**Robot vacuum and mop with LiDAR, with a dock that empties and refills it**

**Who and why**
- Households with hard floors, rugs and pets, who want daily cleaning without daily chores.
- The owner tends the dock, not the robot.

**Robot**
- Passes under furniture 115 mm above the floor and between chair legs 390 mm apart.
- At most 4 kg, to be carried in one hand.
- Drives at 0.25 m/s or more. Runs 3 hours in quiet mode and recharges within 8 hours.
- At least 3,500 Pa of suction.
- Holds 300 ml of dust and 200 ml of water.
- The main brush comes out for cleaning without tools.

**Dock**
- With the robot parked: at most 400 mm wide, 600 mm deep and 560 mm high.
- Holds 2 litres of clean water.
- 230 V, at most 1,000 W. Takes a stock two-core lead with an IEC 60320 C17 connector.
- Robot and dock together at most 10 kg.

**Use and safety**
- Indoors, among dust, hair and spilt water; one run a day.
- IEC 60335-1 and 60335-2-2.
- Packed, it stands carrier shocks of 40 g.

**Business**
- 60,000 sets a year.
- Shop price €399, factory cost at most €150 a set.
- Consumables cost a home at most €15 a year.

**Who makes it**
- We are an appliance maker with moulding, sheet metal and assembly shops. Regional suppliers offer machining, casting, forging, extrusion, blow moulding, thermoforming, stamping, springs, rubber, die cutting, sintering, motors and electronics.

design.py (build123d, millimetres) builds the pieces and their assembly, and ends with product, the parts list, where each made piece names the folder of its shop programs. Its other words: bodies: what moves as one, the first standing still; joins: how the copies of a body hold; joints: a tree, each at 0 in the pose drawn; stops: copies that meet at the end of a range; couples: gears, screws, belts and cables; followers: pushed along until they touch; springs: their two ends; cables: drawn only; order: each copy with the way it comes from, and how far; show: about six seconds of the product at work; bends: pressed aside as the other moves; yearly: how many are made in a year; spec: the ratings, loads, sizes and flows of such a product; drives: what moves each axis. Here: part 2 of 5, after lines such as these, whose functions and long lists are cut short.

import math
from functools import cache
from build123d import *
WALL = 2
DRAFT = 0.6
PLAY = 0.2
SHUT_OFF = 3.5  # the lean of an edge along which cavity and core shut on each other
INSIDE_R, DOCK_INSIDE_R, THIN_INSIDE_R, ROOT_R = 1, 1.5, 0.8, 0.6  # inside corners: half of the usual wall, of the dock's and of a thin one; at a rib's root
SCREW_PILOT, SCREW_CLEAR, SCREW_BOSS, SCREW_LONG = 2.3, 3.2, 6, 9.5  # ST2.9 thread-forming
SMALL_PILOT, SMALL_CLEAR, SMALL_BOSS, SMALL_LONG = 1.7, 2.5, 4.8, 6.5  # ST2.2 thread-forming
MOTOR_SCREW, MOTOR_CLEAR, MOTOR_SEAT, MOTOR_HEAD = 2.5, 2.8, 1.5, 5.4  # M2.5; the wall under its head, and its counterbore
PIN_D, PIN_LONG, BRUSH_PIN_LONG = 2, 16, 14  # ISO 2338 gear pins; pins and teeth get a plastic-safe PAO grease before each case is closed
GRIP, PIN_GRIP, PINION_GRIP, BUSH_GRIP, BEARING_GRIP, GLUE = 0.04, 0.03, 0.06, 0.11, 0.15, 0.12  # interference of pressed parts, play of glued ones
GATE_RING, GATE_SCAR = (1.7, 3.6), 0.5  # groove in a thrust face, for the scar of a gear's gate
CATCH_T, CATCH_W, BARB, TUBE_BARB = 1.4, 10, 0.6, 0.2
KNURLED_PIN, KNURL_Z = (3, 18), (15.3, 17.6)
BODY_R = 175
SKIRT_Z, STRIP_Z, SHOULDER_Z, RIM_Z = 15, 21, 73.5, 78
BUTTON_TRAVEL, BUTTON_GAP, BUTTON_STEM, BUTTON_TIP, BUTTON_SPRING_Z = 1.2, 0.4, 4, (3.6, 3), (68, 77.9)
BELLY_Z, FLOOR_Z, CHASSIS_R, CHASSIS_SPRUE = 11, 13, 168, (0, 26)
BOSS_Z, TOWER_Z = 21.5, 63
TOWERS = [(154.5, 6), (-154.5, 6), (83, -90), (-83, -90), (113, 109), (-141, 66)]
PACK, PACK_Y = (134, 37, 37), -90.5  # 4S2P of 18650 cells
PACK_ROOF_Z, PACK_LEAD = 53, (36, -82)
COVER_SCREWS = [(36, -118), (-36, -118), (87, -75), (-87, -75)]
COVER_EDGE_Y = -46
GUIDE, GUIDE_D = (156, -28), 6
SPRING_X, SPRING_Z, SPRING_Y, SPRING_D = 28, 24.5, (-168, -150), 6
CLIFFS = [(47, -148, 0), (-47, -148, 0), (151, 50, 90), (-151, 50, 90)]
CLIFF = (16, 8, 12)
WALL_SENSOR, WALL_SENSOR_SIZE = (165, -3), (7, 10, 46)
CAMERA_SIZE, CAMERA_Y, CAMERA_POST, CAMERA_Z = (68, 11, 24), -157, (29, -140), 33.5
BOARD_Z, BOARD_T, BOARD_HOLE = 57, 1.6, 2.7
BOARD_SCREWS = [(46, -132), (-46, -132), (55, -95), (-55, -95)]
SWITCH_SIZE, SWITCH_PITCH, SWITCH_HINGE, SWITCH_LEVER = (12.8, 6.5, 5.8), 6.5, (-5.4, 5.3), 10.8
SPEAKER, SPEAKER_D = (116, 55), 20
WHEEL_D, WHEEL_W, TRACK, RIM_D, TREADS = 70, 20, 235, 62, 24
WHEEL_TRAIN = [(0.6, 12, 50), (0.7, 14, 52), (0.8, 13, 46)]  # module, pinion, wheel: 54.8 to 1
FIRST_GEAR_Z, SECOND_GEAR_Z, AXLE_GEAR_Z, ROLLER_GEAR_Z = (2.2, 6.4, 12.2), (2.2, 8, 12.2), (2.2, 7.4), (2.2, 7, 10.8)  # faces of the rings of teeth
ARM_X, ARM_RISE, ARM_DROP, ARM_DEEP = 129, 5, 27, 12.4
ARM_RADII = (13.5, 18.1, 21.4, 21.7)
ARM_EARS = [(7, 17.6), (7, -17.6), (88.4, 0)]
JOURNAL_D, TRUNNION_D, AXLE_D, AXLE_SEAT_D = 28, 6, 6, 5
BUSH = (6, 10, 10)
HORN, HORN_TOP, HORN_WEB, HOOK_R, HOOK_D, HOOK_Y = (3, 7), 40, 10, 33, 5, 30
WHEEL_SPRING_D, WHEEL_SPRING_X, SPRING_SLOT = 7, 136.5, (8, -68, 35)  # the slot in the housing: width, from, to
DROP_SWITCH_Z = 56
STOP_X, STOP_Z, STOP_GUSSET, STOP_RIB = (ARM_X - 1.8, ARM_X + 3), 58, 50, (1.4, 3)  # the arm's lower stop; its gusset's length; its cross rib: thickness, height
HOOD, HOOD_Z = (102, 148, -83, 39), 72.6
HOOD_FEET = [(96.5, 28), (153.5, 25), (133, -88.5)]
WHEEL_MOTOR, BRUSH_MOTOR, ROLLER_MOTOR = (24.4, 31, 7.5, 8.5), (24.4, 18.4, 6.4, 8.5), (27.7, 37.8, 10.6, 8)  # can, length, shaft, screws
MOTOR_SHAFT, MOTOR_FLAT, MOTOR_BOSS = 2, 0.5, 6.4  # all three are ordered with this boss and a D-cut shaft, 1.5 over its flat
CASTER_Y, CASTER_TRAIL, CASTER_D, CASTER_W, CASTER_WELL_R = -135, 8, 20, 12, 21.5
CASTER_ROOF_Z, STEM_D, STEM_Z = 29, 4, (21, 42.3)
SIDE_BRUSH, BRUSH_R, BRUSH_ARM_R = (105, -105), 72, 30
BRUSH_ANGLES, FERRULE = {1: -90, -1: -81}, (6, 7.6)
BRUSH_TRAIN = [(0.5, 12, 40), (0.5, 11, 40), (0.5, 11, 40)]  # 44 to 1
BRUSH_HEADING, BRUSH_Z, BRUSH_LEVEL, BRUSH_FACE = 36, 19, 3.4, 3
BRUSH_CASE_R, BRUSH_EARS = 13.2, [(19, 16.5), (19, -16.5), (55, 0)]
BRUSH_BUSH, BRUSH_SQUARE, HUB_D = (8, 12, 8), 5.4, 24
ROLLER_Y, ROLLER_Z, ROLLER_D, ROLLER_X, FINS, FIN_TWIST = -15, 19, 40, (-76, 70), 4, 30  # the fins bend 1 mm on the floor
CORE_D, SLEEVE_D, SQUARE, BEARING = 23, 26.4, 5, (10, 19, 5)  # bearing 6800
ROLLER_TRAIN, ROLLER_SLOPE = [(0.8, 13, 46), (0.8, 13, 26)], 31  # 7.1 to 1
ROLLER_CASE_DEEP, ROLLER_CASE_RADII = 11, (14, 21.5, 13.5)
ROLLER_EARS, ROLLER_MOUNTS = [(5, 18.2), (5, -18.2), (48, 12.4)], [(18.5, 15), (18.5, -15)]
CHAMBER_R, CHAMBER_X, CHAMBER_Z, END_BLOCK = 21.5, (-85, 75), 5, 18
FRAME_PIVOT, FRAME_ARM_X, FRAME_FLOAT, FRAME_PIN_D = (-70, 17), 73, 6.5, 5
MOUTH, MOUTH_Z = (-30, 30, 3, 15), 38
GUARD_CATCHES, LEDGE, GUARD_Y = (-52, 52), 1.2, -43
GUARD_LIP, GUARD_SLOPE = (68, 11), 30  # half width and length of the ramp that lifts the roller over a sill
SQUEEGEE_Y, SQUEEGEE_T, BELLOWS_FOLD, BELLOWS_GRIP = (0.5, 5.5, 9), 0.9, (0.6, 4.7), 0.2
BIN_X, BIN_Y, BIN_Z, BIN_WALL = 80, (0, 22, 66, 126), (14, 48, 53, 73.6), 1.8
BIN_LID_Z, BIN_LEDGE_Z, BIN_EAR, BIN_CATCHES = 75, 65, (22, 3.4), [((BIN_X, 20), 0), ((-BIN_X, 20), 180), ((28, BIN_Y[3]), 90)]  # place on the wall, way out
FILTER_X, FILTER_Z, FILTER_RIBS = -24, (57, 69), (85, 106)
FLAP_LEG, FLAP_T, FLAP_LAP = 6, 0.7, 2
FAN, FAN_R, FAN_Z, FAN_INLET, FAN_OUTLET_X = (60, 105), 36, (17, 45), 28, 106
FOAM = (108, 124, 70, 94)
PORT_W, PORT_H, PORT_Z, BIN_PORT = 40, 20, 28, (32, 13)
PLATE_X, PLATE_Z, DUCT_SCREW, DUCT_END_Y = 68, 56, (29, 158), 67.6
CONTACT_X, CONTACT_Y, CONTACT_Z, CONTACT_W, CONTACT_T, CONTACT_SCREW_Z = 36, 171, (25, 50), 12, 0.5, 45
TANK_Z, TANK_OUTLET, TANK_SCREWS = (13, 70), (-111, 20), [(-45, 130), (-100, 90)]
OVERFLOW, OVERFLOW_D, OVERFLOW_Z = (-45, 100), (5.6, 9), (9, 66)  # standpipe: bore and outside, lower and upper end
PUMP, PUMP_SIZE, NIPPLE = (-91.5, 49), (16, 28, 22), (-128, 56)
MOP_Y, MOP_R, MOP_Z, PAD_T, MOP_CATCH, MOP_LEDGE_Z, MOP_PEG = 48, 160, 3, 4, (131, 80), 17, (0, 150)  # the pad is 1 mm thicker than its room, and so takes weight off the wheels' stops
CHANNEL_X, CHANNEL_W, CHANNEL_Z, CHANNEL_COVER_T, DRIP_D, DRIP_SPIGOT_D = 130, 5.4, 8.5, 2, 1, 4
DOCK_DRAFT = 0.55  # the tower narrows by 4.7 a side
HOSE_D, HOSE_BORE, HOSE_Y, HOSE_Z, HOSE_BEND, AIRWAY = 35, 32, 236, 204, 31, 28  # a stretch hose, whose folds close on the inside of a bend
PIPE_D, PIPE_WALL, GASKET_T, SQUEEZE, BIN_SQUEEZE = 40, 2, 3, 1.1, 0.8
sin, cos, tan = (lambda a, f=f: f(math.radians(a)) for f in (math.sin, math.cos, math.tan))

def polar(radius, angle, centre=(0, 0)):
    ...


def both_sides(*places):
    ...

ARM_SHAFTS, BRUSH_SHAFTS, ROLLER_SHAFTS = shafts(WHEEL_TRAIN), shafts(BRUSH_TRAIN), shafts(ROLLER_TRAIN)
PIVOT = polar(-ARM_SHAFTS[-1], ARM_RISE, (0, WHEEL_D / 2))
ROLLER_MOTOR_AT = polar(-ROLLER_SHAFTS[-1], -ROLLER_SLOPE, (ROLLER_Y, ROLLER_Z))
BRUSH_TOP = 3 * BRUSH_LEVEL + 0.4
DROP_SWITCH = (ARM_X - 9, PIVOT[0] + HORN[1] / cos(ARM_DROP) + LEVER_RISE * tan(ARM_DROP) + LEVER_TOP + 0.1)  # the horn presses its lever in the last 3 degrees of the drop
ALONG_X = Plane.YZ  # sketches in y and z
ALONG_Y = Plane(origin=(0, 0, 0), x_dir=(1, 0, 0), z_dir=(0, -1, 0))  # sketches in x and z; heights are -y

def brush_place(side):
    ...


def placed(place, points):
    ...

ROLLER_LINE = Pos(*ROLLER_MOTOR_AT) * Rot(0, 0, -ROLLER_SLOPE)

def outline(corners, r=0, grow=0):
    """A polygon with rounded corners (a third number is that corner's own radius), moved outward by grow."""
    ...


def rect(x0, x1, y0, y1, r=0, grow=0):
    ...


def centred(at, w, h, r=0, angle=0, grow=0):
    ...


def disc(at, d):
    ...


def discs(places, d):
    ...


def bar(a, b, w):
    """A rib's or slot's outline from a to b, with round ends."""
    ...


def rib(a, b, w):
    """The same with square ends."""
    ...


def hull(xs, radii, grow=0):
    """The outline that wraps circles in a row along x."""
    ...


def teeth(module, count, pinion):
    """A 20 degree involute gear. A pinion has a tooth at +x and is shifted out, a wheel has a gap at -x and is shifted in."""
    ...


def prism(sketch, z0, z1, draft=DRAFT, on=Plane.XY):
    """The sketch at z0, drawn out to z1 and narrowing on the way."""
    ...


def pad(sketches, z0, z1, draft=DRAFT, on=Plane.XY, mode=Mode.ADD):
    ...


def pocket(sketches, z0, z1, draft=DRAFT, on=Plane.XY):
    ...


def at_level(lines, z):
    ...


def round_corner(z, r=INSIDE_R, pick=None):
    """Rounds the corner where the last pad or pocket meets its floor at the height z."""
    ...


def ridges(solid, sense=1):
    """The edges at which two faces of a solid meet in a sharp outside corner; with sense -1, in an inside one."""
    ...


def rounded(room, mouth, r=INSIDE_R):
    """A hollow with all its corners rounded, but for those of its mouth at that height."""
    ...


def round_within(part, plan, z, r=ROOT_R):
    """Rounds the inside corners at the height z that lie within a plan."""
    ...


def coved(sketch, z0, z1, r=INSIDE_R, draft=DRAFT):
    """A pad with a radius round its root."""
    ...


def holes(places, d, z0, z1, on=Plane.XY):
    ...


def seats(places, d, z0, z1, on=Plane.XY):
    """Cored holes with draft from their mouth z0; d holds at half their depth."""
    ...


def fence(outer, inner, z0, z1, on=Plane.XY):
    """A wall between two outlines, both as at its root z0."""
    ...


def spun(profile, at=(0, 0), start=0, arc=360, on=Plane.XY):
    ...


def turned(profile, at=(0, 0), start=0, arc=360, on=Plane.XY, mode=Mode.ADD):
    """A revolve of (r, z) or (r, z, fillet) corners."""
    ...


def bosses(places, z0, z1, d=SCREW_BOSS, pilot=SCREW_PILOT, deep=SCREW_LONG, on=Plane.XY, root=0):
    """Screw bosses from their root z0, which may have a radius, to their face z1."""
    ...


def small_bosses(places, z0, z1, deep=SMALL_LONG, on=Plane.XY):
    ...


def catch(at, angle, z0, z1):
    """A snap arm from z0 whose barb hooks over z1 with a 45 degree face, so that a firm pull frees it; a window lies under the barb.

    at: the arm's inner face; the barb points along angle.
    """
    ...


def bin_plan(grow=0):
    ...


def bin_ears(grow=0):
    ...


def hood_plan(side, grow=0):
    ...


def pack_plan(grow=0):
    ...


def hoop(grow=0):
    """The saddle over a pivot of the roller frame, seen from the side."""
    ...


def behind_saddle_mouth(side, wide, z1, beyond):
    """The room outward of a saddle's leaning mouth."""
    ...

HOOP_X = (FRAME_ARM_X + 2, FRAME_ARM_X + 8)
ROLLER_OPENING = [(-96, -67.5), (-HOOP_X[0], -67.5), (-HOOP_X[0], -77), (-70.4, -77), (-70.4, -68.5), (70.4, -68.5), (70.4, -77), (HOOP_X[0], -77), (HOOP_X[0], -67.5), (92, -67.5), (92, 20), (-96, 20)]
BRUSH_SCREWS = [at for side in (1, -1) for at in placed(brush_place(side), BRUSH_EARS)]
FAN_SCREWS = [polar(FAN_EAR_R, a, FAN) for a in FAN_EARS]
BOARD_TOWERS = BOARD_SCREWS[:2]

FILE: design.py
@cache
def make_chassis():
    with BuildPart() as chassis:
        turned([(0, BELLY_Z), (CHASSIS_R - 2.5, BELLY_Z), (CHASSIS_R, FLOOR_Z - 0.2), (CHASSIS_R, SKIRT_Z), (CHASSIS_R - 2, SKIRT_Z), (CHASSIS_R - 2.2, FLOOR_Z), (0, FLOOR_Z)])
        turned([(CHASSIS_R - 1, FLOOR_Z - 0.2), (BODY_R - 1, FLOOR_Z - 0.2), (BODY_R - 1, SKIRT_Z), (CHASSIS_R - 1, SKIRT_Z)], start=1, arc=178)
        for start in (2, 115):  # locates the upper shell
            turned([(BODY_R - 3.9, SKIRT_Z), (BODY_R - 2.3, SKIRT_Z), (BODY_R - 2.4, SKIRT_Z + 3), (BODY_R - 3.8, SKIRT_Z + 3)], start=start, arc=63)
        pad([hood_plan(side, 0.15) for side in (1, -1)], FLOOR_Z, PIVOT[1])  # coamings of the wheel wells
        add([coved(hood_plan(side, 0.15), FLOOR_Z, PIVOT[1]).intersect(prism(disc((0, 0), 2 * CHASSIS_R - 2), FLOOR_Z, SKIRT_Z, 0)).solid() for side in (1, -1)])
        pocket([hood_plan(side, -1.7) for side in (1, -1)], PIVOT[1], BELLY_Z - 1)
        add(coved(pack_plan(WALL), FLOOR_Z, PACK_ROOF_Z))
        add(coved(disc((0, CASTER_Y), 2 * (CASTER_WELL_R + WALL)), FLOOR_Z, CASTER_ROOF_Z + WALL))
        pad(centred((0, CASTER_Y + CASTER_WELL_R + 1.3), 19, 3.4), FLOOR_Z, CASTER_ROOF_Z + WALL)  # web to the battery's well
        add(coved(disc((0, CASTER_Y), STEM_D + 4), CASTER_ROOF_Z + WALL, STEM_Z[1] - 0.3))
        saddles = {side: prism(hoop(1.8), side * HOOP_X[0], side * (HOOP_X[1] + 2), 0, ALONG_X).intersect(prism(centred((side * (HOOP_X[1] - 3), FRAME_PIVOT[0]), 9.9, 8.8), FLOOR_Z, 30)).solid() for side in (1, -1)}
        add([saddle.intersect(behind_saddle_mouth(side, 12, 30, 3)).solid() for side, saddle in saddles.items()])
        add([coved(tower, FLOOR_Z, TOWER_Z) for tower in discs(TOWERS, 10.4)])
        add([coved(tower, FLOOR_Z, BOARD_Z - 11) for tower in discs(BOARD_TOWERS, 8.4)])
        pad(discs(BOARD_TOWERS, SCREW_BOSS), BOARD_Z - 11, BOARD_Z)
        bosses(BOARD_SCREWS[2:], PACK_ROOF_Z, BOARD_Z, SMALL_BOSS, SMALL_PILOT, 5.2)
        seats(BOARD_TOWERS, SMALL_PILOT, BOARD_Z, BOARD_Z - SMALL_LONG)
        bosses(both_sides(*HOOD_FEET), FLOOR_Z, PIVOT[1])
        bosses(BRUSH_SCREWS, FLOOR_Z, BRUSH_Z + BRUSH_TOP, SCREW_BOSS - 0.4)
        bosses(both_sides(CAMERA_POST), FLOOR_Z, CAMERA_Z)
        bosses(FAN_SCREWS + both_sides(DUCT_SCREW), FLOOR_Z, BOSS_Z, deep=SCREW_LONG - 0.5, root=ROOT_R)
        bosses(both_sides(GUIDE), FLOOR_Z, BOSS_Z, GUIDE_D - 0.1, deep=SCREW_LONG - 0.2, root=ROOT_R)
        add([coved(boss, FLOOR_Z, BOSS_Z, ROOT_R) for boss in discs(COVER_SCREWS, SCREW_BOSS + 0.2)])
        holders = [centred((x, y), CLIFF[0] + 3.2, CLIFF[1] + 3.2, 2, a) for x, y, a in CLIFFS] + [centred(PUMP, PUMP_SIZE[0] + 3, PUMP_SIZE[1] + 3, 2)]
        add([coved(holder, FLOOR_Z, FLOOR_Z + 6, ROOT_R) for holder in holders])
        pad(centred(WALL_SENSOR, WALL_SENSOR_SIZE[0] + 3, WALL_SENSOR_SIZE[1] + 3, 2), FLOOR_Z, FLOOR_Z + 6)
        pad([disc(SPEAKER, SPEAKER_D + 3), disc(NIPPLE, 5)], FLOOR_Z, FLOOR_Z + 3, 0)
        pad(disc(NIPPLE, 3.6), FLOOR_Z + 3, FLOOR_Z + 9)
        pad(disc(NIPPLE, DRIP_SPIGOT_D), BELLY_Z, CHANNEL_Z - 0.5, 6)  # plugs into the mop's channel
        pad(disc(CHASSIS_SPRUE, 6.4), BELLY_Z, CHANNEL_Z - 0.5, 2)  # stub of the sprue
        for x in (SPRING_X, -SPRING_X):  # cradles of the bumper springs
            pad(rect(x - 4.9, x + 4.9, SPRING_Y[1] - 9, SPRING_Y[1] + 1.9), FLOOR_Z, SPRING_Z + 4)
            pocket(rect(x - 3.4, x + 3.4, SPRING_Y[1] - 12, SPRING_Y[1] + 0.05), SPRING_Z + 4, FLOOR_Z + 1)
            pad(rect(x - 0.7, x + 0.7, SPRING_Y[1] - 8.5, SPRING_Y[1] + 1), FLOOR_Z + 1, SPRING_Z - SPRING_D / 2 - 0.1)
        ribs = [((FOAM[0], y), (FOAM[1], y)) for y in (FOAM[2] - 0.7, FOAM[3] + 0.7)]
        add([coved(bar(a, b, 1.6), FLOOR_Z, FLOOR_Z + 14, ROOT_R) for a, b in ribs])
        guides = [((side * (BIN_X + 0.5), 26), (side * (BIN_X + 0.5), 62)) for side in (1, -1)] + [((-60, BIN_Y[1] - 0.9), (-45, BIN_Y[1] - 0.9)), ((45, BIN_Y[1] - 0.9), (60, BIN_Y[1] - 0.9))] + [((-70, BIN_Y[2] + 0.8), (-40, BIN_Y[2] + 0.8)), ((28, BIN_Y[2] + 0.8), (42, BIN_Y[2] + 0.8))]
        add([coved(bar(a, b, 1.4), FLOOR_Z, FLOOR_Z + 5, ROOT_R) for a, b in guides])
        pad([rib((x, 28), (x, 60), 1.6) for x in (-60, 0, 60)], FLOOR_Z, BIN_Z[0], 0)
        pad([disc(at, 4) for side in (1, -1) for at in placed(brush_place(side), [(-7, 0), (19, 9), (19, -9)])], FLOOR_Z, BRUSH_Z - WALL)
        pad([centred(at, 1.8, CATCH_W + 2) for at in both_sides((MOP_CATCH[0] + 1.05, MOP_CATCH[1]))], FLOOR_Z, MOP_LEDGE_Z)  # for the mop's catches
        add(rounded(prism(pack_plan(), BELLY_Z, PACK_ROOF_Z - WALL), BELLY_Z), mode=Mode.SUBTRACT)
        add(rounded(prism(disc((0, CASTER_Y), 2 * CASTER_WELL_R + 0.3), BELLY_Z, CASTER_ROOF_Z), BELLY_Z), mode=Mode.SUBTRACT)
        pocket(discs(TOWERS, 7.4), BELLY_Z, TOWER_Z - WALL)
        pocket(discs(BOARD_TOWERS, 5), BELLY_Z, BOARD_Z - 13)
        add([prism(hoop(), side * (HOOP_X[0] - 1), side * HOOP_X[1], 0, ALONG_X).intersect(prism(centred((side * (HOOP_X[1] - 4), FRAME_PIVOT[0]), 8, 9), BELLY_Z, 30)).solid() for side in (1, -1)], mode=Mode.SUBTRACT)
        add([prism(disc(PIVOT, d + 0.3), side * x0, side * x1, 0, ALONG_X) for side in (1, -1) for d, x0, x1 in ((JOURNAL_D, HOOD[0] - 0.5, HOOD[0] + 3), (TRUNNION_D, HOOD[1] - 3, HOOD[1] + 1))], mode=Mode.SUBTRACT)
        pocket([centred((x, y), *CLIFF[:2], 1, a, GLUE) for x, y, a in CLIFFS], FLOOR_Z + 6, BELLY_Z + 1)
        pocket([centred(WALL_SENSOR, *WALL_SENSOR_SIZE[:2], 1, grow=GLUE), centred(PUMP, *PUMP_SIZE[:2], 1, grow=-0.07)], FLOOR_Z + 6, FLOOR_Z)
        holes([SPEAKER], SPEAKER_D + 2 * GLUE, FLOOR_Z + 3, FLOOR_Z)
        seats(COVER_SCREWS, SCREW_PILOT, BELLY_Z, BELLY_Z + SCREW_LONG - 0.7)
        holes([(0, CASTER_Y)], STEM_D + PLAY, CASTER_ROOF_Z, STEM_Z[1])
        holes(TOWERS, SCREW_CLEAR, TOWER_Z - WALL, TOWER_Z)
        holes([NIPPLE], 1.6, CHANNEL_Z - 0.5, FLOOR_Z + 9)
        pocket(centred(PACK_LEAD, 16, 9, 2), PACK_ROOF_Z - 3, PACK_ROOF_Z, 0)
        through = [outline(ROLLER_OPENING), *discs(both_sides(SIDE_BRUSH), HUB_D + 2), *(centred((x, y), CLIFF[0] - 2, CLIFF[1] - 2, 1, a) for x, y, a in CLIFFS), *discs(TANK_SCREWS, SCREW_CLEAR), disc(MOP_PEG, 4.3), disc(OVERFLOW, OVERFLOW_D[1] + 0.6),
                   *discs([SPEAKER, *(polar(5.5, a, SPEAKER) for a in range(0, 360, 60))], 3), *(centred((x + math.copysign(0.2, x), y), 3.6, CATCH_W + 0.6) for x, y in both_sides((MOP_CATCH[0] - 1.8, MOP_CATCH[1])))]
        pocket(through, BELLY_Z, FLOOR_Z, 0)
    return chassis.part


@cache
def make_bottom_cover():
    with BuildPart() as cover:
        notch = (GUARD_LIP[0] + 1.5, GUARD_Y - GUARD_LIP[1] - 2)  # for the roller guard's ramp
        half = [notch, (notch[0], COVER_EDGE_Y), (93, COVER_EDGE_Y), (93, -82), (74, -86), (74, -113), (44, -113), (42, -124), (30, -124), (20, -112)]
        pad(outline(half + [(-x, y) for x, y in half[::-1]], 3), BELLY_Z - WALL, BELLY_Z, 0)
        pad([centred((x, FRAME_PIVOT[0]), 4.4, FRAME_PIN_D - 0.2) for x in (HOOP_X[0] + 3, -HOOP_X[0] - 3)], BELLY_Z, FRAME_PIVOT[1] - FRAME_PIN_D / 2 - 0.1)  # close the saddles
        pad([rib((x, PACK_Y - 15), (x, PACK_Y + 15), 1.4) for x in (-50, -17, 17, 50)], BELLY_Z, BELLY_Z + 2.6, 0)  # carry the battery
        holes(COVER_SCREWS, SCREW_CLEAR, BELLY_Z - WALL, BELLY_Z)
    return cover.part


# ======== Robot: wheel modules

def arm_plan(grow=0):
    return hull(ARM_SHAFTS, ARM_RADII, grow)


UPRIGHT = Rot(0, 0, -ARM_RISE)
HOOK = (sum(HORN) / 2, HOOK_R)


@cache
def make_left_wheel_arm():
    pins, axle, tube = [(x, 0) for x in ARM_SHAFTS[1:3]], (ARM_SHAFTS[3], 0), HOOD[0] + WALL + 0.5 - ARM_X
    with BuildPart() as arm:
        pad(arm_plan(0.05), 0, ARM_DEEP, 0.8)
        pocket(arm_plan(-1.65), ARM_DEEP, WALL, 0.8)
        round_corner(WALL, THIN_INSIDE_R)
        small_bosses(ARM_EARS, 0, ARM_DEEP)
        pad(disc((0, 0), JOURNAL_D + 2.4), 0, tube)  # motor tube, whose end is the inner pivot
        pad(disc((0, 0), JOURNAL_D), tube, tube - 2.8, 0.8)
        pad(disc((0, 0), JOURNAL_D + 2.4), 0, 1, 0)
        horn = UPRIGHT * rect(*HORN, 12, HORN_TOP, 1)
        pad(horn, 0, 3, 0)
        pad(horn, 0, -6)
        pad(UPRIGHT * outline([(-HORN_WEB, 8), (HORN[1] - 1, 8), (HORN[1] - 1, HORN_TOP - 1), (HORN[0], HORN_TOP - 1)]), 0, WALL, 0)
        pad(UPRIGHT * disc(HOOK, HOOK_D + 0.1), 0, HOOD[1] - WALL - 0.8 - ARM_X)  # ends so near the housing's wall that the spring's hook stays on
        pocket(disc((0, 0), WHEEL_MOTOR[0] + 0.9), tube - 2.8, 0)
        round_corner(0, THIN_INSIDE_R)
        pad(disc(axle, BUSH[1] + 4.2), 0, WALL - BUSH[2])
        round_corner(0)
        seats([axle], BUSH[1] - BUSH_GRIP, WALL - BUSH[2], WALL)
        pad(discs(pins, 5), 0, -3, 0)
        holes(pins, PIN_D - PIN_GRIP, WALL, -2)
        turned(rect(*GATE_RING, WALL - GATE_SCAR, WALL), pins[1], mode=Mode.SUBTRACT)
        holes([(0, 0)], MOTOR_BOSS + 0.1, 0, WALL)
        holes([(0, WHEEL_MOTOR[3]), (0, -WHEEL_MOTOR[3])], MOTOR_CLEAR, 0, WALL)
        holes([(0, WHEEL_MOTOR[3]), (0, -WHEEL_MOTOR[3])], MOTOR_HEAD, MOTOR_SEAT, WALL)
    return arm.part


def mirrored(part, plane):
    with BuildPart() as other:
        add(mirror(part, plane, mode=Mode.PRIVATE))
    return other.part


@cache
def make_right_wheel_arm():
    return mirrored(make_left_wheel_arm(), Plane.XZ)


@cache
def make_arm_cover():
    top, shoulder = ARM_DEEP + WALL, HOOD[1] - WALL - 0.4 - ARM_X
    with BuildPart() as cover:
        pad([arm_plan(), *discs(ARM_EARS, SMALL_BOSS + 0.6)], ARM_DEEP, top, 0)
        pad(disc((0, 0), TRUNNION_D + 3), top, shoulder, 0)
        pad(disc((0, 0), TRUNNION_D), shoulder, shoulder + 2.6, 0)  # outer pivot
        pocket(disc((0, 0), 3.2), ARM_DEEP, shoulder + 1)
        pad([disc((x, 0), 5) for x in ARM_SHAFTS[1:3]], top, top + 1.2, 0)  # shut the pins in
        holes([(x, 0) for x in ARM_SHAFTS[1:3]], PIN_D + 0.1, ARM_DEEP, top)
        turned(rect(*GATE_RING, ARM_DEEP, ARM_DEEP + GATE_SCAR), (ARM_SHAFTS[1], 0), mode=Mode.SUBTRACT)
        holes([(ARM_SHAFTS[3], 0)], AXLE_D + PLAY, ARM_DEEP, top)
        holes(ARM_EARS, SMALL_CLEAR, ARM_DEEP, top)
    return cover.part


def gear(rings, bore, dish=None):
    """Rings of teeth (module, count, is a pinion, z0, z1) on one bore. dish: (r0, r1, z0, z1) cored out of the wheel."""
    with BuildPart() as wheel:
        for module, count, small, z0, z1 in rings:
            pad(teeth(module, count, small), z0, z1, 0)
        if dish:
            turned(rect(*dish), mode=Mode.SUBTRACT)
        holes([(0, 0)], bore, -1, 20)
    return wheel.part


def pinion(stage, z0, z1):
    """Pressed on a motor's D-cut shaft."""
    with BuildPart() as wheel:
        pad(teeth(*stage[:2], True), z0, z1, 0)
        pocket(disc((0, 0), MOTOR_SHAFT - PINION_GRIP).cut(rect(MOTOR_FLAT - PINION_GRIP / 2, 2, -2, 2)).face(), z0, z1, 0)
    return wheel.part


@cache
def make_wheel_pinion():
    return pinion(WHEEL_TRAIN[0], 2.4, 7)


@cache
def make_first_gear():
    return gear([(WHEEL_TRAIN[0][0], WHEEL_TRAIN[0][2], False, *FIRST_GEAR_Z[:2]), (*WHEEL_TRAIN[1][:2], True, *FIRST_GEAR_Z[1:])], PIN_D + 0.1, (3, 12.4, 2, 4.4))


@cache
def make_second_gear():
    return gear([(*WHEEL_TRAIN[2][:2], True, *SECOND_GEAR_Z[:2]), (WHEEL_TRAIN[1][0], WHEEL_TRAIN[1][2], False, *SECOND_GEAR_Z[1:])], PIN_D + 0.1, (3, 15.2, 10, 13))


@cache
def make_axle_gear():
    return gear([(WHEEL_TRAIN[2][0], WHEEL_TRAIN[2][2], False, *AXLE_GEAR_Z)], AXLE_D - 0.14, (5.6, 15, 4.6, 8))


WHEEL_Z = (TRACK / 2 - WHEEL_W / 2 - ARM_X, TRACK / 2 + WHEEL_W / 2 - ARM_X)
HUB_FACE = WALL - BUSH[2] - PLAY
AXLE_PROFILE = [(0, -20), (AXLE_SEAT_D / 2 - 0.4, -20), (AXLE_SEAT_D / 2, -19.6), (AXLE_SEAT_D / 2, HUB_FACE - 0.5), (AXLE_D / 2 - 0.02, HUB_FACE), (AXLE_D / 2 - 0.02, 13.8), (AXLE_D / 2 - 0.42, 14.2), (0, 14.2)]


@cache
def make_wheel_axle():
    with BuildPart() as axle:
        turned(AXLE_PROFILE)
    return axle.part


@cache
def make_wheel():
    z0, z1 = WHEEL_Z
    with BuildPart() as wheel:
        pad(disc((0, 0), RIM_D), z0, z0 + WALL, 0)
        fence(disc((0, 0), RIM_D), disc((0, 0), RIM_D - 4.4), z0 + WALL, z1)
        pad([rib(polar(4, a), polar(RIM_D / 2 - 1.6, a), 1.3) for a in range(0, 360, 60)], z0 + WALL, z0 + 9)
        pad(disc((0, 0), AXLE_SEAT_D + 4.6), z0 + WALL, HUB_FACE)
        seats([(0, 0)], AXLE_SEAT_D - GRIP, HUB_FACE, -20.1)  # the axle's knurl bites over the whole taper
        turned([(0, HUB_FACE - 3), (AXLE_D / 2, HUB_FACE), (0, HUB_FACE)], mode=Mode.SUBTRACT)  # lead-in
    return wheel.part


@cache
def make_tyre():
    z0, z1 = WHEEL_Z
    with BuildPart() as tyre:
        pad(disc((0, 0), WHEEL_D), z0, z1, 0)
        chamfer(tyre.edges().filter_by(GeomType.CIRCLE), 0.8)
        pocket([centred(polar(WHEEL_D / 2, a), 3.6, 3, 0, a) for a in (360 / TREADS * (k + 0.5) - ARM_RISE for k in range(TREADS))], z0, z1, 0)
        holes([(0, 0)], RIM_D, z0, z0 + WALL)
        pocket(disc((0, 0), RIM_D), z0 + WALL, z1)
    return tyre.part


HORN_STOP_Y = PIVOT[0] + (HORN[1] - 1) * cos(ARM_DROP) + (HORN_TOP - 1) * sin(ARM_DROP) + 1
HOOD_WINDOW = (HOOD[0] - 1, HOOD[0] + 7, -32, -25)
HOOD_SLOT, HOOK_Z = (WHEEL_SPRING_X - SPRING_SLOT[0] / 2, WHEEL_SPRING_X + SPRING_SLOT[0] / 2, *SPRING_SLOT[1:]), PIVOT[1] + HOOK_R


def hood_openings(side):
    """The slot through which the spring is hooked on, last of all, and the window for the switch's lead. Their sides lean as shut-offs."""
    return [prism(rect(*sorted((side * x0, side * x1)), y0, y1, grow=(HOOD_Z - z) * tan(SHUT_OFF - DRAFT)), HOOD_Z, z, SHUT_OFF) for (x0, x1, y0, y1), z in ((HOOD_SLOT, HOOK_Z), (HOOD_WINDOW, HOOD_Z - 8))]


@cache
def make_left_wheel_housing():
    under = HOOD_Z - 1.6
    with BuildPart() as hood:
        pad(hood_plan(1), PIVOT[1], HOOD_Z)
        pad([bar(at, (min(max(at[0], HOOD[0] + 2), HOOD[1] - 2), max(at[1], HOOD[2] + 2)), 7) for at in HOOD_FEET], PIVOT[1], PIVOT[1] + WALL, 0)
        add(rounded(prism(hood_plan(1, -1.8), PIVOT[1], under), PIVOT[1], THIN_INSIDE_R), mode=Mode.SUBTRACT)
        pad(rect(ARM_X + ARM_DEEP - 0.4, HOOD[1] - 1.2, -1.2, 1.2), under, WHEEL_D / 2 + ARM_RADII[3])  # upper stop
        face, toe, middle = HORN_STOP_Y - 0.1, HORN_STOP_Y + STOP_GUSSET, sum(STOP_X) / 2
        pad(rect(*STOP_X, face, HORN_STOP_Y + 3), under, STOP_Z)  # lower stop; a gusset and a cross rib take the blow when the wheel springs out
        slope = prism(outline([(HORN_STOP_Y + 2, under), (HORN_STOP_Y + 2, STOP_Z), (toe, under)]), *STOP_X, 0, ALONG_X)
        add(prism(rib((middle, face), (middle, toe), STOP_RIB[0]), under, STOP_Z).intersect(slope).solid())
        pad(rect(HOOD[0] + 1.2, middle, face, face + STOP_RIB[0]), under, under - STOP_RIB[1])
        stirrup = (HOOD_SLOT[0] - WALL, HOOD_SLOT[1] + WALL)
        pad(rect(*stirrup, HOOK_Y - 4, HOOK_Y + 4), under, HOOK_Z)
        add(hood_openings(1), mode=Mode.SUBTRACT)
        pad(disc((HOOK_Y, HOOK_Z), HOOK_D), stirrup[0] + 0.3, stirrup[1] - 0.3, 0, ALONG_X)
        pegs, seat = [(DROP_SWITCH[0] + side * SWITCH_PITCH / 2, DROP_SWITCH[1]) for side in (1, -1)], DROP_SWITCH_Z + SWITCH_SIZE[2]
        pad(discs(pegs, 3.8), under, seat)
        pad(discs(pegs, 2 - GLUE / 2), seat, seat - 5, 0)
        holes([PIVOT], JOURNAL_D + 0.3, HOOD[0] - 1, HOOD[0] + 3, ALONG_X)
        holes([PIVOT], TRUNNION_D + 0.3, HOOD[1] - 3, HOOD[1] + 1, ALONG_X)
        holes(HOOD_FEET, SCREW_CLEAR, PIVOT[1], PIVOT[1] + WALL)
    return hood.part


@cache
def make_right_wheel_housing():
    return mirrored(make_left_wheel_housing(), Plane.YZ)


def coil(d, wire, long):
    with BuildPart() as spring:
        turned(rect(d / 2 - wire, d / 2, 0, long))
    return spring.part


WHEEL_SPRING_ENDS = (PIVOT[0] + HOOK[0] + HOOK_D / 2 - 0.7, HOOK_Y - HOOK_D / 2 + 0.7)
WHEEL_WIRE, BUMPER_WIRE = 0.9, 0.5


@cache
def make_wheel_spring():
    return coil(WHEEL_SPRING_D, WHEEL_WIRE, WHEEL_SPRING_ENDS[1] - WHEEL_SPRING_ENDS[0] - 1.4)


@cache
def make_bumper_spring():
    return coil(SPRING_D, BUMPER_WIRE, SPRING_Y[1] - SPRING_Y[0])


@cache
def make_button_spring():
    return coil(SPRING_D, BUMPER_WIRE, BUTTON_SPRING_Z[1] - BUTTON_SPRING_Z[0])


FORK_Z = 22


@cache
def make_caster_fork():
    r, axle = CASTER_WELL_R - 0.8, (CASTER_TRAIL, CASTER_D / 2)
    with BuildPart() as fork:
        pad(disc((0, 0), 2 * r), FORK_Z, FORK_Z + WALL, 0)
        fence(disc((0, 0), 2 * r), disc((0, 0), 2 * r - 3.2), FORK_Z, 13.5)
        pad(disc((0, 0), STEM_D + 5), FORK_Z + WALL, CASTER_ROOF_Z)
        cheek = outline([(-17, FORK_Z), (-17, 14), (axle[0] - 3, axle[1] - 4.5, 4), (axle[0] + 5, axle[1] - 4.5, 4), (17.5, 14), (17.5, FORK_Z)])
        for side in (1, -1):
            add(prism(cheek, 0, side * 12, 0, ALONG_X).intersect(prism(centred((side * (CASTER_W / 2 + 1.6), 0), 2.9, 35), FORK_Z, 0)).solid())
        holes([axle], KNURLED_PIN[0] - GRIP, -12, 12, ALONG_X)
        holes([(0, 0)], STEM_D - 0.1, STEM_Z[0], CASTER_ROOF_Z)
    return fork.part


@cache
def make_caster_wheel():
    r, w = CASTER_D / 2, CASTER_W / 2 - GATE_SCAR
    with BuildPart() as wheel:
        turned([(1.6, -w), (3.6, -w), (3.8, -1), (r - 2.6, -1), (r - 2.4, -w), (r - 0.9, -w, 1), (r, -1), (r, 1), (r - 0.9, w, 1), (r - 2.4, w), (r - 2.6, 1), (3.8, 1), (3.6, w), (1.6, w)])
        turned(rect(1.6, 2.4, -CASTER_W / 2, CASTER_W / 2))  # thrust collars keep the gate's scar off the fork
    return wheel.part


STEM_PROFILE = [(0, FORK_Z), (STEM_D / 2 - 0.4, FORK_Z), (STEM_D / 2, FORK_Z + 0.4), (STEM_D / 2, STEM_Z[1]), (3.5, STEM_Z[1]), (3.5, STEM_Z[1] + 1.2), (3.2, STEM_Z[1] + 1.5), (0, STEM_Z[1] + 1.5)]


@cache
def make_caster_stem():
    with BuildPart() as stem:
        turned(STEM_PROFILE)
    return stem.part


PIN_PROFILE = [(0, 0), (KNURLED_PIN[0] / 2 - 0.3, 0), (KNURLED_PIN[0] / 2, 0.3), (KNURLED_PIN[0] / 2, KNURLED_PIN[1] - 0.3), (KNURLED_PIN[0] / 2 - 0.3, KNURLED_PIN[1]), (0, KNURLED_PIN[1])]


@cache
def make_knurled_pin():
    """The caster's axle and the dock lid's hinge pins; the knurled end goes in last."""
    with BuildPart() as pin:
        turned(PIN_PROFILE)
    return pin.part


# ======== Robot: side brushes

def brush_plan(grow=0):
    return hull([0, BRUSH_SHAFTS[-1]], [BRUSH_CASE_R] * 2, grow)


BRUSH_PINS, BRUSH_OUT = [(x, 0) for x in BRUSH_SHAFTS[1:3]], (BRUSH_SHAFTS[3], 0)


@cache
def make_brush_case():
    top = BRUSH_TOP + WALL
    with BuildPart() as case:
        pad([brush_plan(), *(bar(at, (min(at[0], BRUSH_OUT[0]), 0), 6.4) for at in BRUSH_EARS)], BRUSH_TOP, top, 0)
        fence(brush_plan(), brush_plan(-1.7), BRUSH_TOP, 0)
        round_within(case.part, brush_plan(-1), BRUSH_TOP, THIN_INSIDE_R)
        pad(disc(BRUSH_PINS[1], 4.2), BRUSH_TOP, 2 * BRUSH_LEVEL + 0.1)
        holes(BRUSH_PINS, PIN_D + 0.1, 0, BRUSH_TOP + 1.1)
        holes([(0, 0)], MOTOR_BOSS + 0.1, BRUSH_TOP, top)
        holes([(0, BRUSH_MOTOR[3]), (0, -BRUSH_MOTOR[3])], MOTOR_CLEAR, BRUSH_TOP, top)
        holes([(0, BRUSH_MOTOR[3]), (0, -BRUSH_MOTOR[3])], MOTOR_HEAD, BRUSH_TOP - THIN_INSIDE_R, top - MOTOR_SEAT)
        holes(BRUSH_EARS, SCREW_CLEAR, BRUSH_TOP, top)
    return case.part

@cache
def make_brush_cover():
    with BuildPart() as cover:
        pad(brush_plan(), -WALL, 0, 0)
        pad(disc(BRUSH_PINS[0], 4.4), 0, BRUSH_LEVEL + 0.1)
        pad(disc(BRUSH_PINS[1], 4), 0, 0.2, 0)  # thrust face
        pad(discs(BRUSH_PINS, 5), -WALL, -3.8, 0)
        pad(disc(BRUSH_OUT, BRUSH_BUSH[1] + 4), -WALL, -BRUSH_BUSH[2])
        holes(BRUSH_PINS, PIN_D - PIN_GRIP, -2.5, BRUSH_TOP)
        seats([BRUSH_OUT], BRUSH_BUSH[1] - BUSH_GRIP, 0, -BRUSH_BUSH[2])
    return cover.part


@cache
def make_brush_pinion():
    return pinion(BRUSH_TRAIN[0], 0, BRUSH_FACE + 0.2)


@cache
def make_brush_gear():
    return gear([(*BRUSH_TRAIN[1][:2], True, 0, BRUSH_LEVEL), (BRUSH_TRAIN[0][0], BRUSH_TRAIN[0][2], False, BRUSH_LEVEL, BRUSH_LEVEL + BRUSH_FACE)], PIN_D + 0.1, (2.6, 7.8, BRUSH_LEVEL + 1.6, 8))


@cache
def make_brush_spindle():
    with BuildPart() as spindle:
        pad(teeth(BRUSH_TRAIN[2][0], BRUSH_TRAIN[2][2], False), 0.2, 0.1 + BRUSH_FACE, 0)
        pad(disc((0, 0), BRUSH_BUSH[0] - 0.15), 0.2, -BRUSH_BUSH[2] - 0.2, 0)
        pad(centred((0, 0), BRUSH_SQUARE, BRUSH_SQUARE, 0.8), -BRUSH_BUSH[2] - 0.2, -13)
        pocket(disc((0, 0), 4.4), 0.1 + BRUSH_FACE, -5.6)
        holes([(0, 0)], SMALL_PILOT, -13, -6.6)
    return spindle.part


TUFT_Z, TUFT_D, TUFT_DEEP, TUFT_SLOPE, TUFT_ANGLES, HUB_SEAT_Z, HUB_Z = 5.2, 2.6, 5, 10, (0, 120, 240), 4.9, (3, BRUSH_Z - BRUSH_BUSH[2] - PLAY)
TUFT_MOUTH = Plane(origin=(BRUSH_ARM_R, 0, TUFT_Z), x_dir=(0, 1, 0), z_dir=(cos(TUFT_SLOPE), 0, -sin(TUFT_SLOPE)))  # a tuft is set steeper than it lies, and so presses on the floor


def brush_hub():
    with BuildPart() as hub:
        turned([(2.6, HUB_Z[0]), (HUB_D / 2 - 2, HUB_Z[0]), (HUB_D / 2, TUFT_Z), (HUB_D / 2 - 0.2, HUB_Z[1]), (HUB_D / 2 - 2, HUB_Z[1]), (HUB_D / 2 - 2.3, TUFT_Z + 0.4), (5.6, TUFT_Z + 0.4), (5.4, HUB_Z[1]), (1.25, HUB_Z[1]), (1.25, HUB_SEAT_Z), (2.5, HUB_SEAT_Z)])
        arms = [Rot(0, 0, a) * outline([(HUB_D / 2 - 2, -4), (BRUSH_ARM_R, -3), (BRUSH_ARM_R, 3), (HUB_D / 2 - 2, 4)]) for a in TUFT_ANGLES]
        pad(arms, TUFT_Z, TUFT_Z + 2.2, 8)
        pad(arms, TUFT_Z, HUB_Z[0], 8)
        ferrules = [Rot(0, 0, a) * rect(BRUSH_ARM_R - FERRULE[0], BRUSH_ARM_R, -FERRULE[1] / 2, FERRULE[1] / 2) for a in TUFT_ANGLES]
        pad(ferrules, TUFT_Z, TUFT_Z + 2.9, 8)
        pad(ferrules, TUFT_Z, HUB_Z[0], 8)
        pocket(centred((0, 0), BRUSH_SQUARE + 0.1, BRUSH_SQUARE + 0.1, 0.8), HUB_Z[1], BRUSH_Z - 13)
    return hub.part


@cache
def make_side_brush():
    r = TUFT_D / 2 - 0.05
    drilled = [(0, -TUFT_DEEP - r / tan(59)), (r, -TUFT_DEEP), (r, 1), (0, 1)]
    with BuildPart() as hub:
        add(brush_hub())
        add([Rot(0, 0, a) * spun(drilled, on=TUFT_MOUTH) for a in TUFT_ANGLES], mode=Mode.SUBTRACT)
    return hub.part


@cache
def make_bristle_tuft():
    root, long = BRUSH_ARM_R + 0.6, BRUSH_R - BRUSH_ARM_R - 0.6
    with BuildPart() as tuft:
        pad(disc((0, 0), TUFT_D), -TUFT_DEEP, 2.6, 0, TUFT_MOUTH)
        for k in range(-3, 4):  # as the floor bends them
            slope = math.degrees(math.asin((TUFT_Z - 0.55 - 1.3 * (k % 2)) / long))
            add(Pos(root, 0.22 * k, TUFT_Z + 0.3 * (k % 2)) * Rot(0, 0, 2.4 * k) * Rot(0, 90 + slope, 0) * Solid.make_cylinder(0.5, long))
    return tuft.part


# ======== Robot: roller

def chamber(r, lean):
    """The roller's tunnel seen from the side; lean: its legs' draft under the pivot."""
    y, z = ROLLER_Y, FRAME_PIVOT[1]
    return outline([(y - r + lean, CHAMBER_Z), (y + r - lean, CHAMBER_Z), (y + r, z), (y + r - 0.3, ROLLER_Z + r, r - 0.4), (y - r + 0.3, ROLLER_Z + r, r - 0.4), (y - r, z)])


MOUNTS = placed(ROLLER_LINE, ROLLER_MOUNTS)
LEDGES = [(x, ROLLER_Y + side * (CHAMBER_R + WALL), side) for x in GUARD_CATCHES for side in (1, -1)]
LEDGE_Z = FRAME_PIVOT[1] + 1


def both_ways(sketch, z, z0, z1):
    """A block with draft up and down from the parting at z."""
    return prism(sketch, z, z1).fuse(prism(sketch, z, z0))


@cache
def make_roller_frame():
    (py, pz), (x0, x1) = FRAME_PIVOT, CHAMBER_X
    with BuildPart() as frame:
        pad(chamber(CHAMBER_R + WALL, 0.15), x0 - 1, x1, 0, ALONG_X)
        add(both_ways(rect(x0, x1 + 5, -60, 30), pz, 0, 50), mode=Mode.INTERSECT)
        add(both_ways(rect(*MOUTH, 3, WALL + 0.3), pz, CHAMBER_Z, MOUTH_Z))
        arm = outline([(py - 5, pz - 4.6, 4), (COVER_EDGE_Y - 6, BELLY_Z), (ROLLER_Y, BELLY_Z), (ROLLER_Y, pz + 9), (py - 5, pz + 4.6, 4)])
        for side in (1, -1):
            add(prism(arm, side * (FRAME_ARM_X - 3), side * (FRAME_ARM_X + 3), 0, ALONG_X).intersect(both_ways(centred((side * FRAME_ARM_X, -55), 3, 50), pz, 0, 30)).solid())
            pad(disc(FRAME_PIVOT, FRAME_PIN_D), side * FRAME_ARM_X, side * (HOOP_X[1] - 0.4), 0, ALONG_X)
        add([both_ways(rect(x1 - 7, x1 + 1, y - 2.8, y + 2.8), pz, max(min(z - 3, pz - 1), BELLY_Z), z + 2.8).intersect(prism(rect(x0, x1, -60, 30), 0, 60, 0)).solid() for y, z in MOUNTS])
        pad([centred((x, y), CATCH_W, 2 * LEDGE) for x, y, _ in LEDGES], pz - 1, LEDGE_Z, 0)
        tunnel = prism(chamber(CHAMBER_R, -0.15), x0, x1, 0, ALONG_X).intersect(prism(rect(x0 + 1.9, x1 + 5, -60, 30), CHAMBER_Z, 50)).solid()
        add(tunnel.fillet(INSIDE_R, [edge for edge in ridges(tunnel) if edge.center().X < ROLLER_X[0] and not at_level([edge], CHAMBER_Z)]), mode=Mode.SUBTRACT)
        pocket(rect(*MOUTH, 3, 0.3), CHAMBER_Z, MOUTH_Z)
        pocket(rect(*MOUTH, 3, WALL + 1), MOUTH_Z + 4, MOUTH_Z)
        pocket(centred((x0, ROLLER_Y), 8, END_BLOCK + 0.7), CHAMBER_Z, ROLLER_Z + END_BLOCK / 2 + 0.1)  # for the end cap
        holes(MOUNTS, SMALL_PILOT, x1, x1 - 5.6, ALONG_X)
    return frame.part


def roller_case_plan(grow=0):
    return ROLLER_LINE * hull(ROLLER_SHAFTS, ROLLER_CASE_RADII, grow)


ROLLER_AT, ROLLER_PIN, CASE_SCREWS = (ROLLER_Y, ROLLER_Z), placed(ROLLER_LINE, [(ROLLER_SHAFTS[1], 0)])[0], placed(ROLLER_LINE, ROLLER_EARS)
ROLLER_MOTOR_SCREWS = placed(ROLLER_LINE, [(0, ROLLER_MOTOR[3]), (0, -ROLLER_MOTOR[3])])


@cache
def make_roller_case():
    seat = WALL - BEARING[2]
    with BuildPart() as case:
        pad(chamber(CHAMBER_R + WALL, 0.15), 0, WALL, 1)
        pad(roller_case_plan(0.05), 0, ROLLER_CASE_DEEP, 0.8)
        pocket(roller_case_plan(-1.65), ROLLER_CASE_DEEP, WALL, 0.8)
        round_within(case.part, roller_case_plan(-1), WALL, THIN_INSIDE_R)
        small_bosses(CASE_SCREWS, 0, ROLLER_CASE_DEEP)
        pad([disc(ROLLER_AT, BEARING[1] + 4), disc(ROLLER_PIN, 5.4)], 0, seat - 1.2)
        seats([ROLLER_AT], BEARING[1] - BEARING_GRIP, WALL, seat)
        holes([ROLLER_AT], BEARING[1] - 3, seat - 2, WALL)
        holes([ROLLER_PIN], PIN_D - PIN_GRIP, -3.1, WALL)
        turned(rect(*GATE_RING, WALL - GATE_SCAR, WALL), ROLLER_PIN, mode=Mode.SUBTRACT)
        holes([ROLLER_MOTOR_AT], MOTOR_BOSS + 0.1, 0, WALL)
        holes(ROLLER_MOTOR_SCREWS, MOTOR_CLEAR, 0, WALL)
        holes(ROLLER_MOTOR_SCREWS, MOTOR_HEAD, MOTOR_SEAT, WALL)
        holes(MOUNTS, SMALL_CLEAR, 0, WALL)
    return case.part


@cache
def make_roller_case_cover():
    top = ROLLER_CASE_DEEP + WALL
    with BuildPart() as cover:
        pad([roller_case_plan(), *discs(CASE_SCREWS, SMALL_BOSS + 0.6)], ROLLER_CASE_DEEP, top, 0)
        pad(disc(ROLLER_PIN, 5), top, top + 1.5, 0)  # shuts the pin in
        holes([ROLLER_PIN], PIN_D + 0.1, ROLLER_CASE_DEEP, top + 0.3)
        holes(CASE_SCREWS, SMALL_CLEAR, ROLLER_CASE_DEEP, top)
    return cover.part


@cache
def make_roller_pinion():
    return pinion(ROLLER_TRAIN[0], 6.9, 10.6)


@cache
def make_roller_gear():
    return gear([(*ROLLER_TRAIN[1][:2], True, *ROLLER_GEAR_Z[:2]), (ROLLER_TRAIN[0][0], ROLLER_TRAIN[0][2], False, *ROLLER_GEAR_Z[1:])], PIN_D + 0.1, (3, 15, 9, 12))


@cache
def make_drive_socket():
    with BuildPart() as socket:
        pad(teeth(ROLLER_TRAIN[1][0], ROLLER_TRAIN[1][2], False), 2.6, 6.6, 0)
        pad(disc((0, 0), BEARING[0] + 2.4), 2.6, WALL, 0)
        pad(disc((0, 0), BEARING[0] + BEARING_GRIP), WALL, WALL - BEARING[2], 0)
        pocket(centred((0, 0), SQUARE + 0.35, SQUARE + 0.35, 0.6), WALL - BEARING[2], 6.6)
    return socket.part


ROLLER_LONG = ROLLER_X[1] - ROLLER_X[0]


@cache
def make_roller_core():
    with BuildPart() as core:  # z = 0 at the idle end
        pad(disc((0, 0), CORE_D), 0, ROLLER_LONG, DOCK_DRAFT)
        pad(centred((0, 0), SQUARE, SQUARE, 0.6), ROLLER_LONG, ROLLER_LONG + 7)
        pocket(disc((0, 0), BEARING[1] - 1.6), BEARING[2], ROLLER_LONG - WALL, DOCK_DRAFT)
        seats([(0, 0)], BEARING[1] - BEARING_GRIP, 0, BEARING[2])
        seats([(0, 0)], 2, ROLLER_LONG + 7, ROLLER_LONG)
    return core.part


@cache
def make_roller_sleeve():
    half = ROLLER_LONG / 2
    with BuildPart() as sleeve:
        pad(disc((0, 0), SLEEVE_D), 0, ROLLER_LONG, DOCK_DRAFT)
        for k in range(FINS):  # chevrons that sweep toward the mouth
            fin = Rot(0, 0, 360 / FINS * k + FIN_TWIST) * rect(CORE_D / 2 - 0.5, ROLLER_D / 2, -0.7, 0.7)
            one = Solid.extrude_linear_with_rotation(fin, (0, 0, 0), (0, 0, half - 0.5), FIN_TWIST)
            add([Pos(0, 0, half) * one, Pos(0, 0, half) * one.mirror(Plane.XY)])
        pocket(disc((0, 0), CORE_D), 0, ROLLER_LONG, DOCK_DRAFT)
    return sleeve.part


@cache
def make_roller_end_cap():
    with BuildPart() as cap:  # z = 0 at the roller's end
        pad(centred((0, 0), END_BLOCK, END_BLOCK, 2), -1, -12)
        pad(disc((0, 0), BEARING[0] + 2.4), -1, 0, 0)
        pad(disc((0, 0), BEARING[0] + BEARING_GRIP + 0.05), 0, BEARING[2])
        pocket(centred((0, 0), END_BLOCK - 3.6, END_BLOCK - 3.6, 1), -12, -3)
        pocket(disc((0, 0), BEARING[0] - 4), -3, BEARING[2] - 1.6)
    return cap.part


def guard_lip():
    """The ramp ahead of the guard."""
    half, long = GUARD_LIP
    z0, rise = CHAMBER_Z - WALL, long * tan(GUARD_SLOPE)
    slope = [(GUARD_Y, z0), (GUARD_Y - long - 1, z0 + rise + tan(GUARD_SLOPE))]
    side = slope + [(GUARD_Y - long - 1, slope[1][1] + WALL), (GUARD_Y, z0 + WALL), (GUARD_Y + 1, z0 + WALL), (GUARD_Y + 1, z0)]
    return prism(outline(side), -half - 1, half + 1, 0, ALONG_X).intersect(prism(rect(-half, half, GUARD_Y - long, GUARD_Y + 2), z0, z0 + rise + 4)).solid()


@cache
def make_roller_guard():
    z0, x0, x1 = CHAMBER_Z - WALL, ROLLER_X[0] - 14.5, CHAMBER_X[1]
    with BuildPart() as guard:
        pad(rect(x0, x1, GUARD_Y, MOUTH[3] + 3, 4), z0, CHAMBER_Z, 0)
        add(guard_lip())
        pocket(rect(ROLLER_X[0] - 0.5, ROLLER_X[1] + 0.5, ROLLER_Y - 16, ROLLER_Y + 14.8, 2), z0, CHAMBER_Z, 0)
        pad(rect(x0 + 0.4, x0 + 2.2, ROLLER_Y - 8, ROLLER_Y + 8), CHAMBER_Z, ROLLER_Z - 4)  # keeps the end cap in
        pad([rect(x0 + 1, CHAMBER_X[0] + 2, y - 0.8, y + 0.8) for y in (ROLLER_Y - 5, ROLLER_Y + 5)], CHAMBER_Z, ROLLER_Z - END_BLOCK / 2)
        pad(rect(MOUTH[0] + 3, MOUTH[1] - 3, MOUTH[3] - 1.6, MOUTH[3] - 0.1), CHAMBER_Z, CHAMBER_Z + 3, 0)  # locates in the mouth
        for x, y, side in LEDGES:
            catch((x, y + side * (LEDGE + PLAY)), -90 * side, CHAMBER_Z, LEDGE_Z)
    return guard.part


def strip_of(section, long):
    """A length of extruded rubber along x."""
    with BuildPart() as strip:
        pad(outline(section), -long / 2, long / 2, 0, ALONG_X)
    return strip.part


SQUEEGEE = [(SQUEEGEE_Y[0], 0), (SQUEEGEE_Y[0], -SQUEEGEE_T), (SQUEEGEE_Y[1] - 0.4, -SQUEEGEE_T), (SQUEEGEE_Y[2] - 0.6, WALL - CHAMBER_Z), (SQUEEGEE_Y[2], WALL - CHAMBER_Z + 0.6), (SQUEEGEE_Y[1], 0)]


@cache
def make_squeegee():
    """Trails on the floor behind the roller."""
    return strip_of(SQUEEGEE, ROLLER_LONG)


@cache
def make_mouth_bellows():
    fold, wall, (narrow, wide) = (BIN_Z[2] - MOUTH_Z - 0.1) / 4, 0.9, BELLOWS_FOLD
    levels = [(MOUTH_Z - 4, BELLOWS_GRIP), (MOUTH_Z, BELLOWS_GRIP), *((MOUTH_Z + 1 + k * fold, grow) for k, grow in enumerate((wall, wide, narrow, wide, wall + 0.2)))]
    with BuildPart() as bellows:
        loft([Pos(0, 0, z) * rect(*MOUTH, 3, grow + 0.06) for z, grow in levels], ruled=True)
        loft([Pos(0, 0, z) * rect(*MOUTH, 3, grow - wall) for z, grow in levels], ruled=True, mode=Mode.SUBTRACT)
    return bellows.part


# ======== Robot: bin, duct, tank and mop

def filter_plan(inset=0):
    return rect(FILTER_X + 2.2 + inset, BIN_X - 2.2 - inset, BIN_Y[2] + 1.05 + inset, BIN_Y[3] - 2.2 - inset, max(3.2 - inset, 0))


def bin_steps(inset):
    """The sump, the filter's tray and the inlet's shelf, each from the rim down to its floor."""
    tray = outline([(-BIN_X, BIN_Y[1]), (BIN_X, BIN_Y[1]), (BIN_X, BIN_Y[3]), (FILTER_X, BIN_Y[3]), (FILTER_X, BIN_Y[2]), (-BIN_X, BIN_Y[2])], 5, -inset)
    return [prism(plan, BIN_Z[3], z + inset) for plan, z in zip((rect(-BIN_X, BIN_X, BIN_Y[1], BIN_Y[2], 5, -inset), tray, bin_plan(-inset)), BIN_Z)]


def sump_cove(y, z, way, x0):
    """The radius between the sump's wall and the floor that overhangs it toward way."""
    y -= way * (BIN_Z[3] - z) * tan(DRAFT)
    return prism(outline([(y + way, z), (y, z, BIN_WALL / 2), (y - way * tan(DRAFT), z - 1), (y - way, z + 1)]), x0, BIN_X - 5, 0, ALONG_X)


@cache
def make_dust_bin():
    floor = BIN_Z[1] + BIN_WALL
    with BuildPart() as box:
        add(bin_steps(0))
        add([sump_cove(BIN_Y[1], BIN_Z[2], -1, 5 - BIN_X), sump_cove(BIN_Y[2], BIN_Z[1], 1, FILTER_X)])
        add([rounded(room, BIN_Z[3], BIN_WALL / 2) for room in bin_steps(BIN_WALL)], mode=Mode.SUBTRACT)
        pad(rect(FILTER_X, BIN_X - 1, BIN_Y[2] - 0.9, BIN_Y[2] + 0.9), floor, FILTER_Z[1])  # dam before the filter
        pad([rib((FILTER_X + 10, y), (FAN[0] - FAN_INLET / 2 - 8, y), 1.3) for y in FILTER_RIBS], floor, FILTER_Z[0])  # carry the filter, and lie along the air's way to the fan
        fence(filter_plan(1.3), filter_plan(2.6), floor, FILTER_Z[0] - GASKET_T + SQUEEZE)  # bites into the filter's seal
        round_within(box.part, filter_plan(2), floor)
        pad([centred(polar((LEDGE - 1) / 2, a, at), LEDGE + 1.2, CATCH_W, angle=a) for at, a in BIN_CATCHES], BIN_Z[3], BIN_LEDGE_Z)
        pocket(rect(*MOUTH, 3, -0.5), BIN_Z[2], BIN_Z[2] + BIN_WALL, 0)
        holes([FAN], FAN_INLET, BIN_Z[1], floor)
        pocket(centred((0, PORT_Z), *BIN_PORT, 3), -BIN_Y[2] + 3, -BIN_Y[2] - 1, 0, ALONG_Y)
    return box.part


@cache
def make_bin_lid():
    z = BIN_LID_Z
    with BuildPart() as lid:
        pad([bin_plan(0.2), *bin_ears()], z, z + BIN_WALL, 0)
        fence(bin_plan(-BIN_WALL - 0.3), bin_plan(-BIN_WALL - 1.6), z, z - 4)
        round_within(lid.part, bin_plan(-BIN_WALL - 1), z)
        for at, a in BIN_CATCHES:
            catch(polar(LEDGE + PLAY, a, at), a + 180, z, BIN_LEDGE_Z)
        pad([rib((x, BIN_Y[2] + 12), (x, BIN_Y[3] - 12), 1.4) for x in (0, 56)], z, FILTER_Z[1])  # hold the filter down
        for x in (-32, 32):  # finger wells
            add(coved(centred((x, 44), 22, 28, 6), z, z - 9, THIN_INSIDE_R))
            pocket(centred((x, 44), 18.4, 24.4, 4.2), z + BIN_WALL, z - 7.2)
            round_corner(z - 7.2, THIN_INSIDE_R)
    return lid.part


def flat(sketch, thick, *cut):
    with BuildPart() as piece:
        pad(sketch, 0, thick, 0)
        if cut:
            pocket(list(cut), 0, thick, 0)
    return piece.part


FLAP_Y, FLAP_LONG = BIN_WALL + (BIN_Z[3] - BIN_Z[2] - BIN_WALL) * tan(DRAFT), MOUTH[1] - MOUTH[0] + 2 * FLAP_LAP
INLET_FLAP = [(0, BIN_WALL / 2), (BIN_WALL / 2, 0), (MOUTH[3] + FLAP_LAP - FLAP_Y, 0), (MOUTH[3] + FLAP_LAP - FLAP_Y, FLAP_T), (1.2, FLAP_T), (1.2, FLAP_LEG), (0, FLAP_LEG)]


@cache
def make_inlet_flap():
    """Its leg is glued to the bin's front wall, so that it opens toward the sump."""
    return strip_of(INLET_FLAP, FLAP_LONG)


@cache
def make_emptying_flap():
    return flat(centred((0, -0.8), BIN_PORT[0] + 3, BIN_PORT[1] + 4, 3), 1)  # glued along its top edge; swings out into the duct


@cache
def make_bin_lid_gasket():
    return flat(bin_plan(0.2), 2, bin_plan(-BIN_WALL - 0.3))


@cache
def make_bin_gasket():
    return flat(centred((0, 0), PORT_W + 5, PORT_H + 7, 4), GASKET_T, centred((0, 0), PORT_W - 2, PORT_H, 3))


@cache
def make_air_gasket():
    return flat(disc((0, 0), AIRWAY + 14), GASKET_T, disc((0, 0), AIRWAY))


@cache
def make_exhaust_foam():
    return flat(rect(FOAM[2], FOAM[3], FLOOR_Z, FAN_Z[1] + 6, 1), 10)


CONTACTS = [(CONTACT_X, CONTACT_SCREW_Z), (-CONTACT_X, CONTACT_SCREW_Z)]
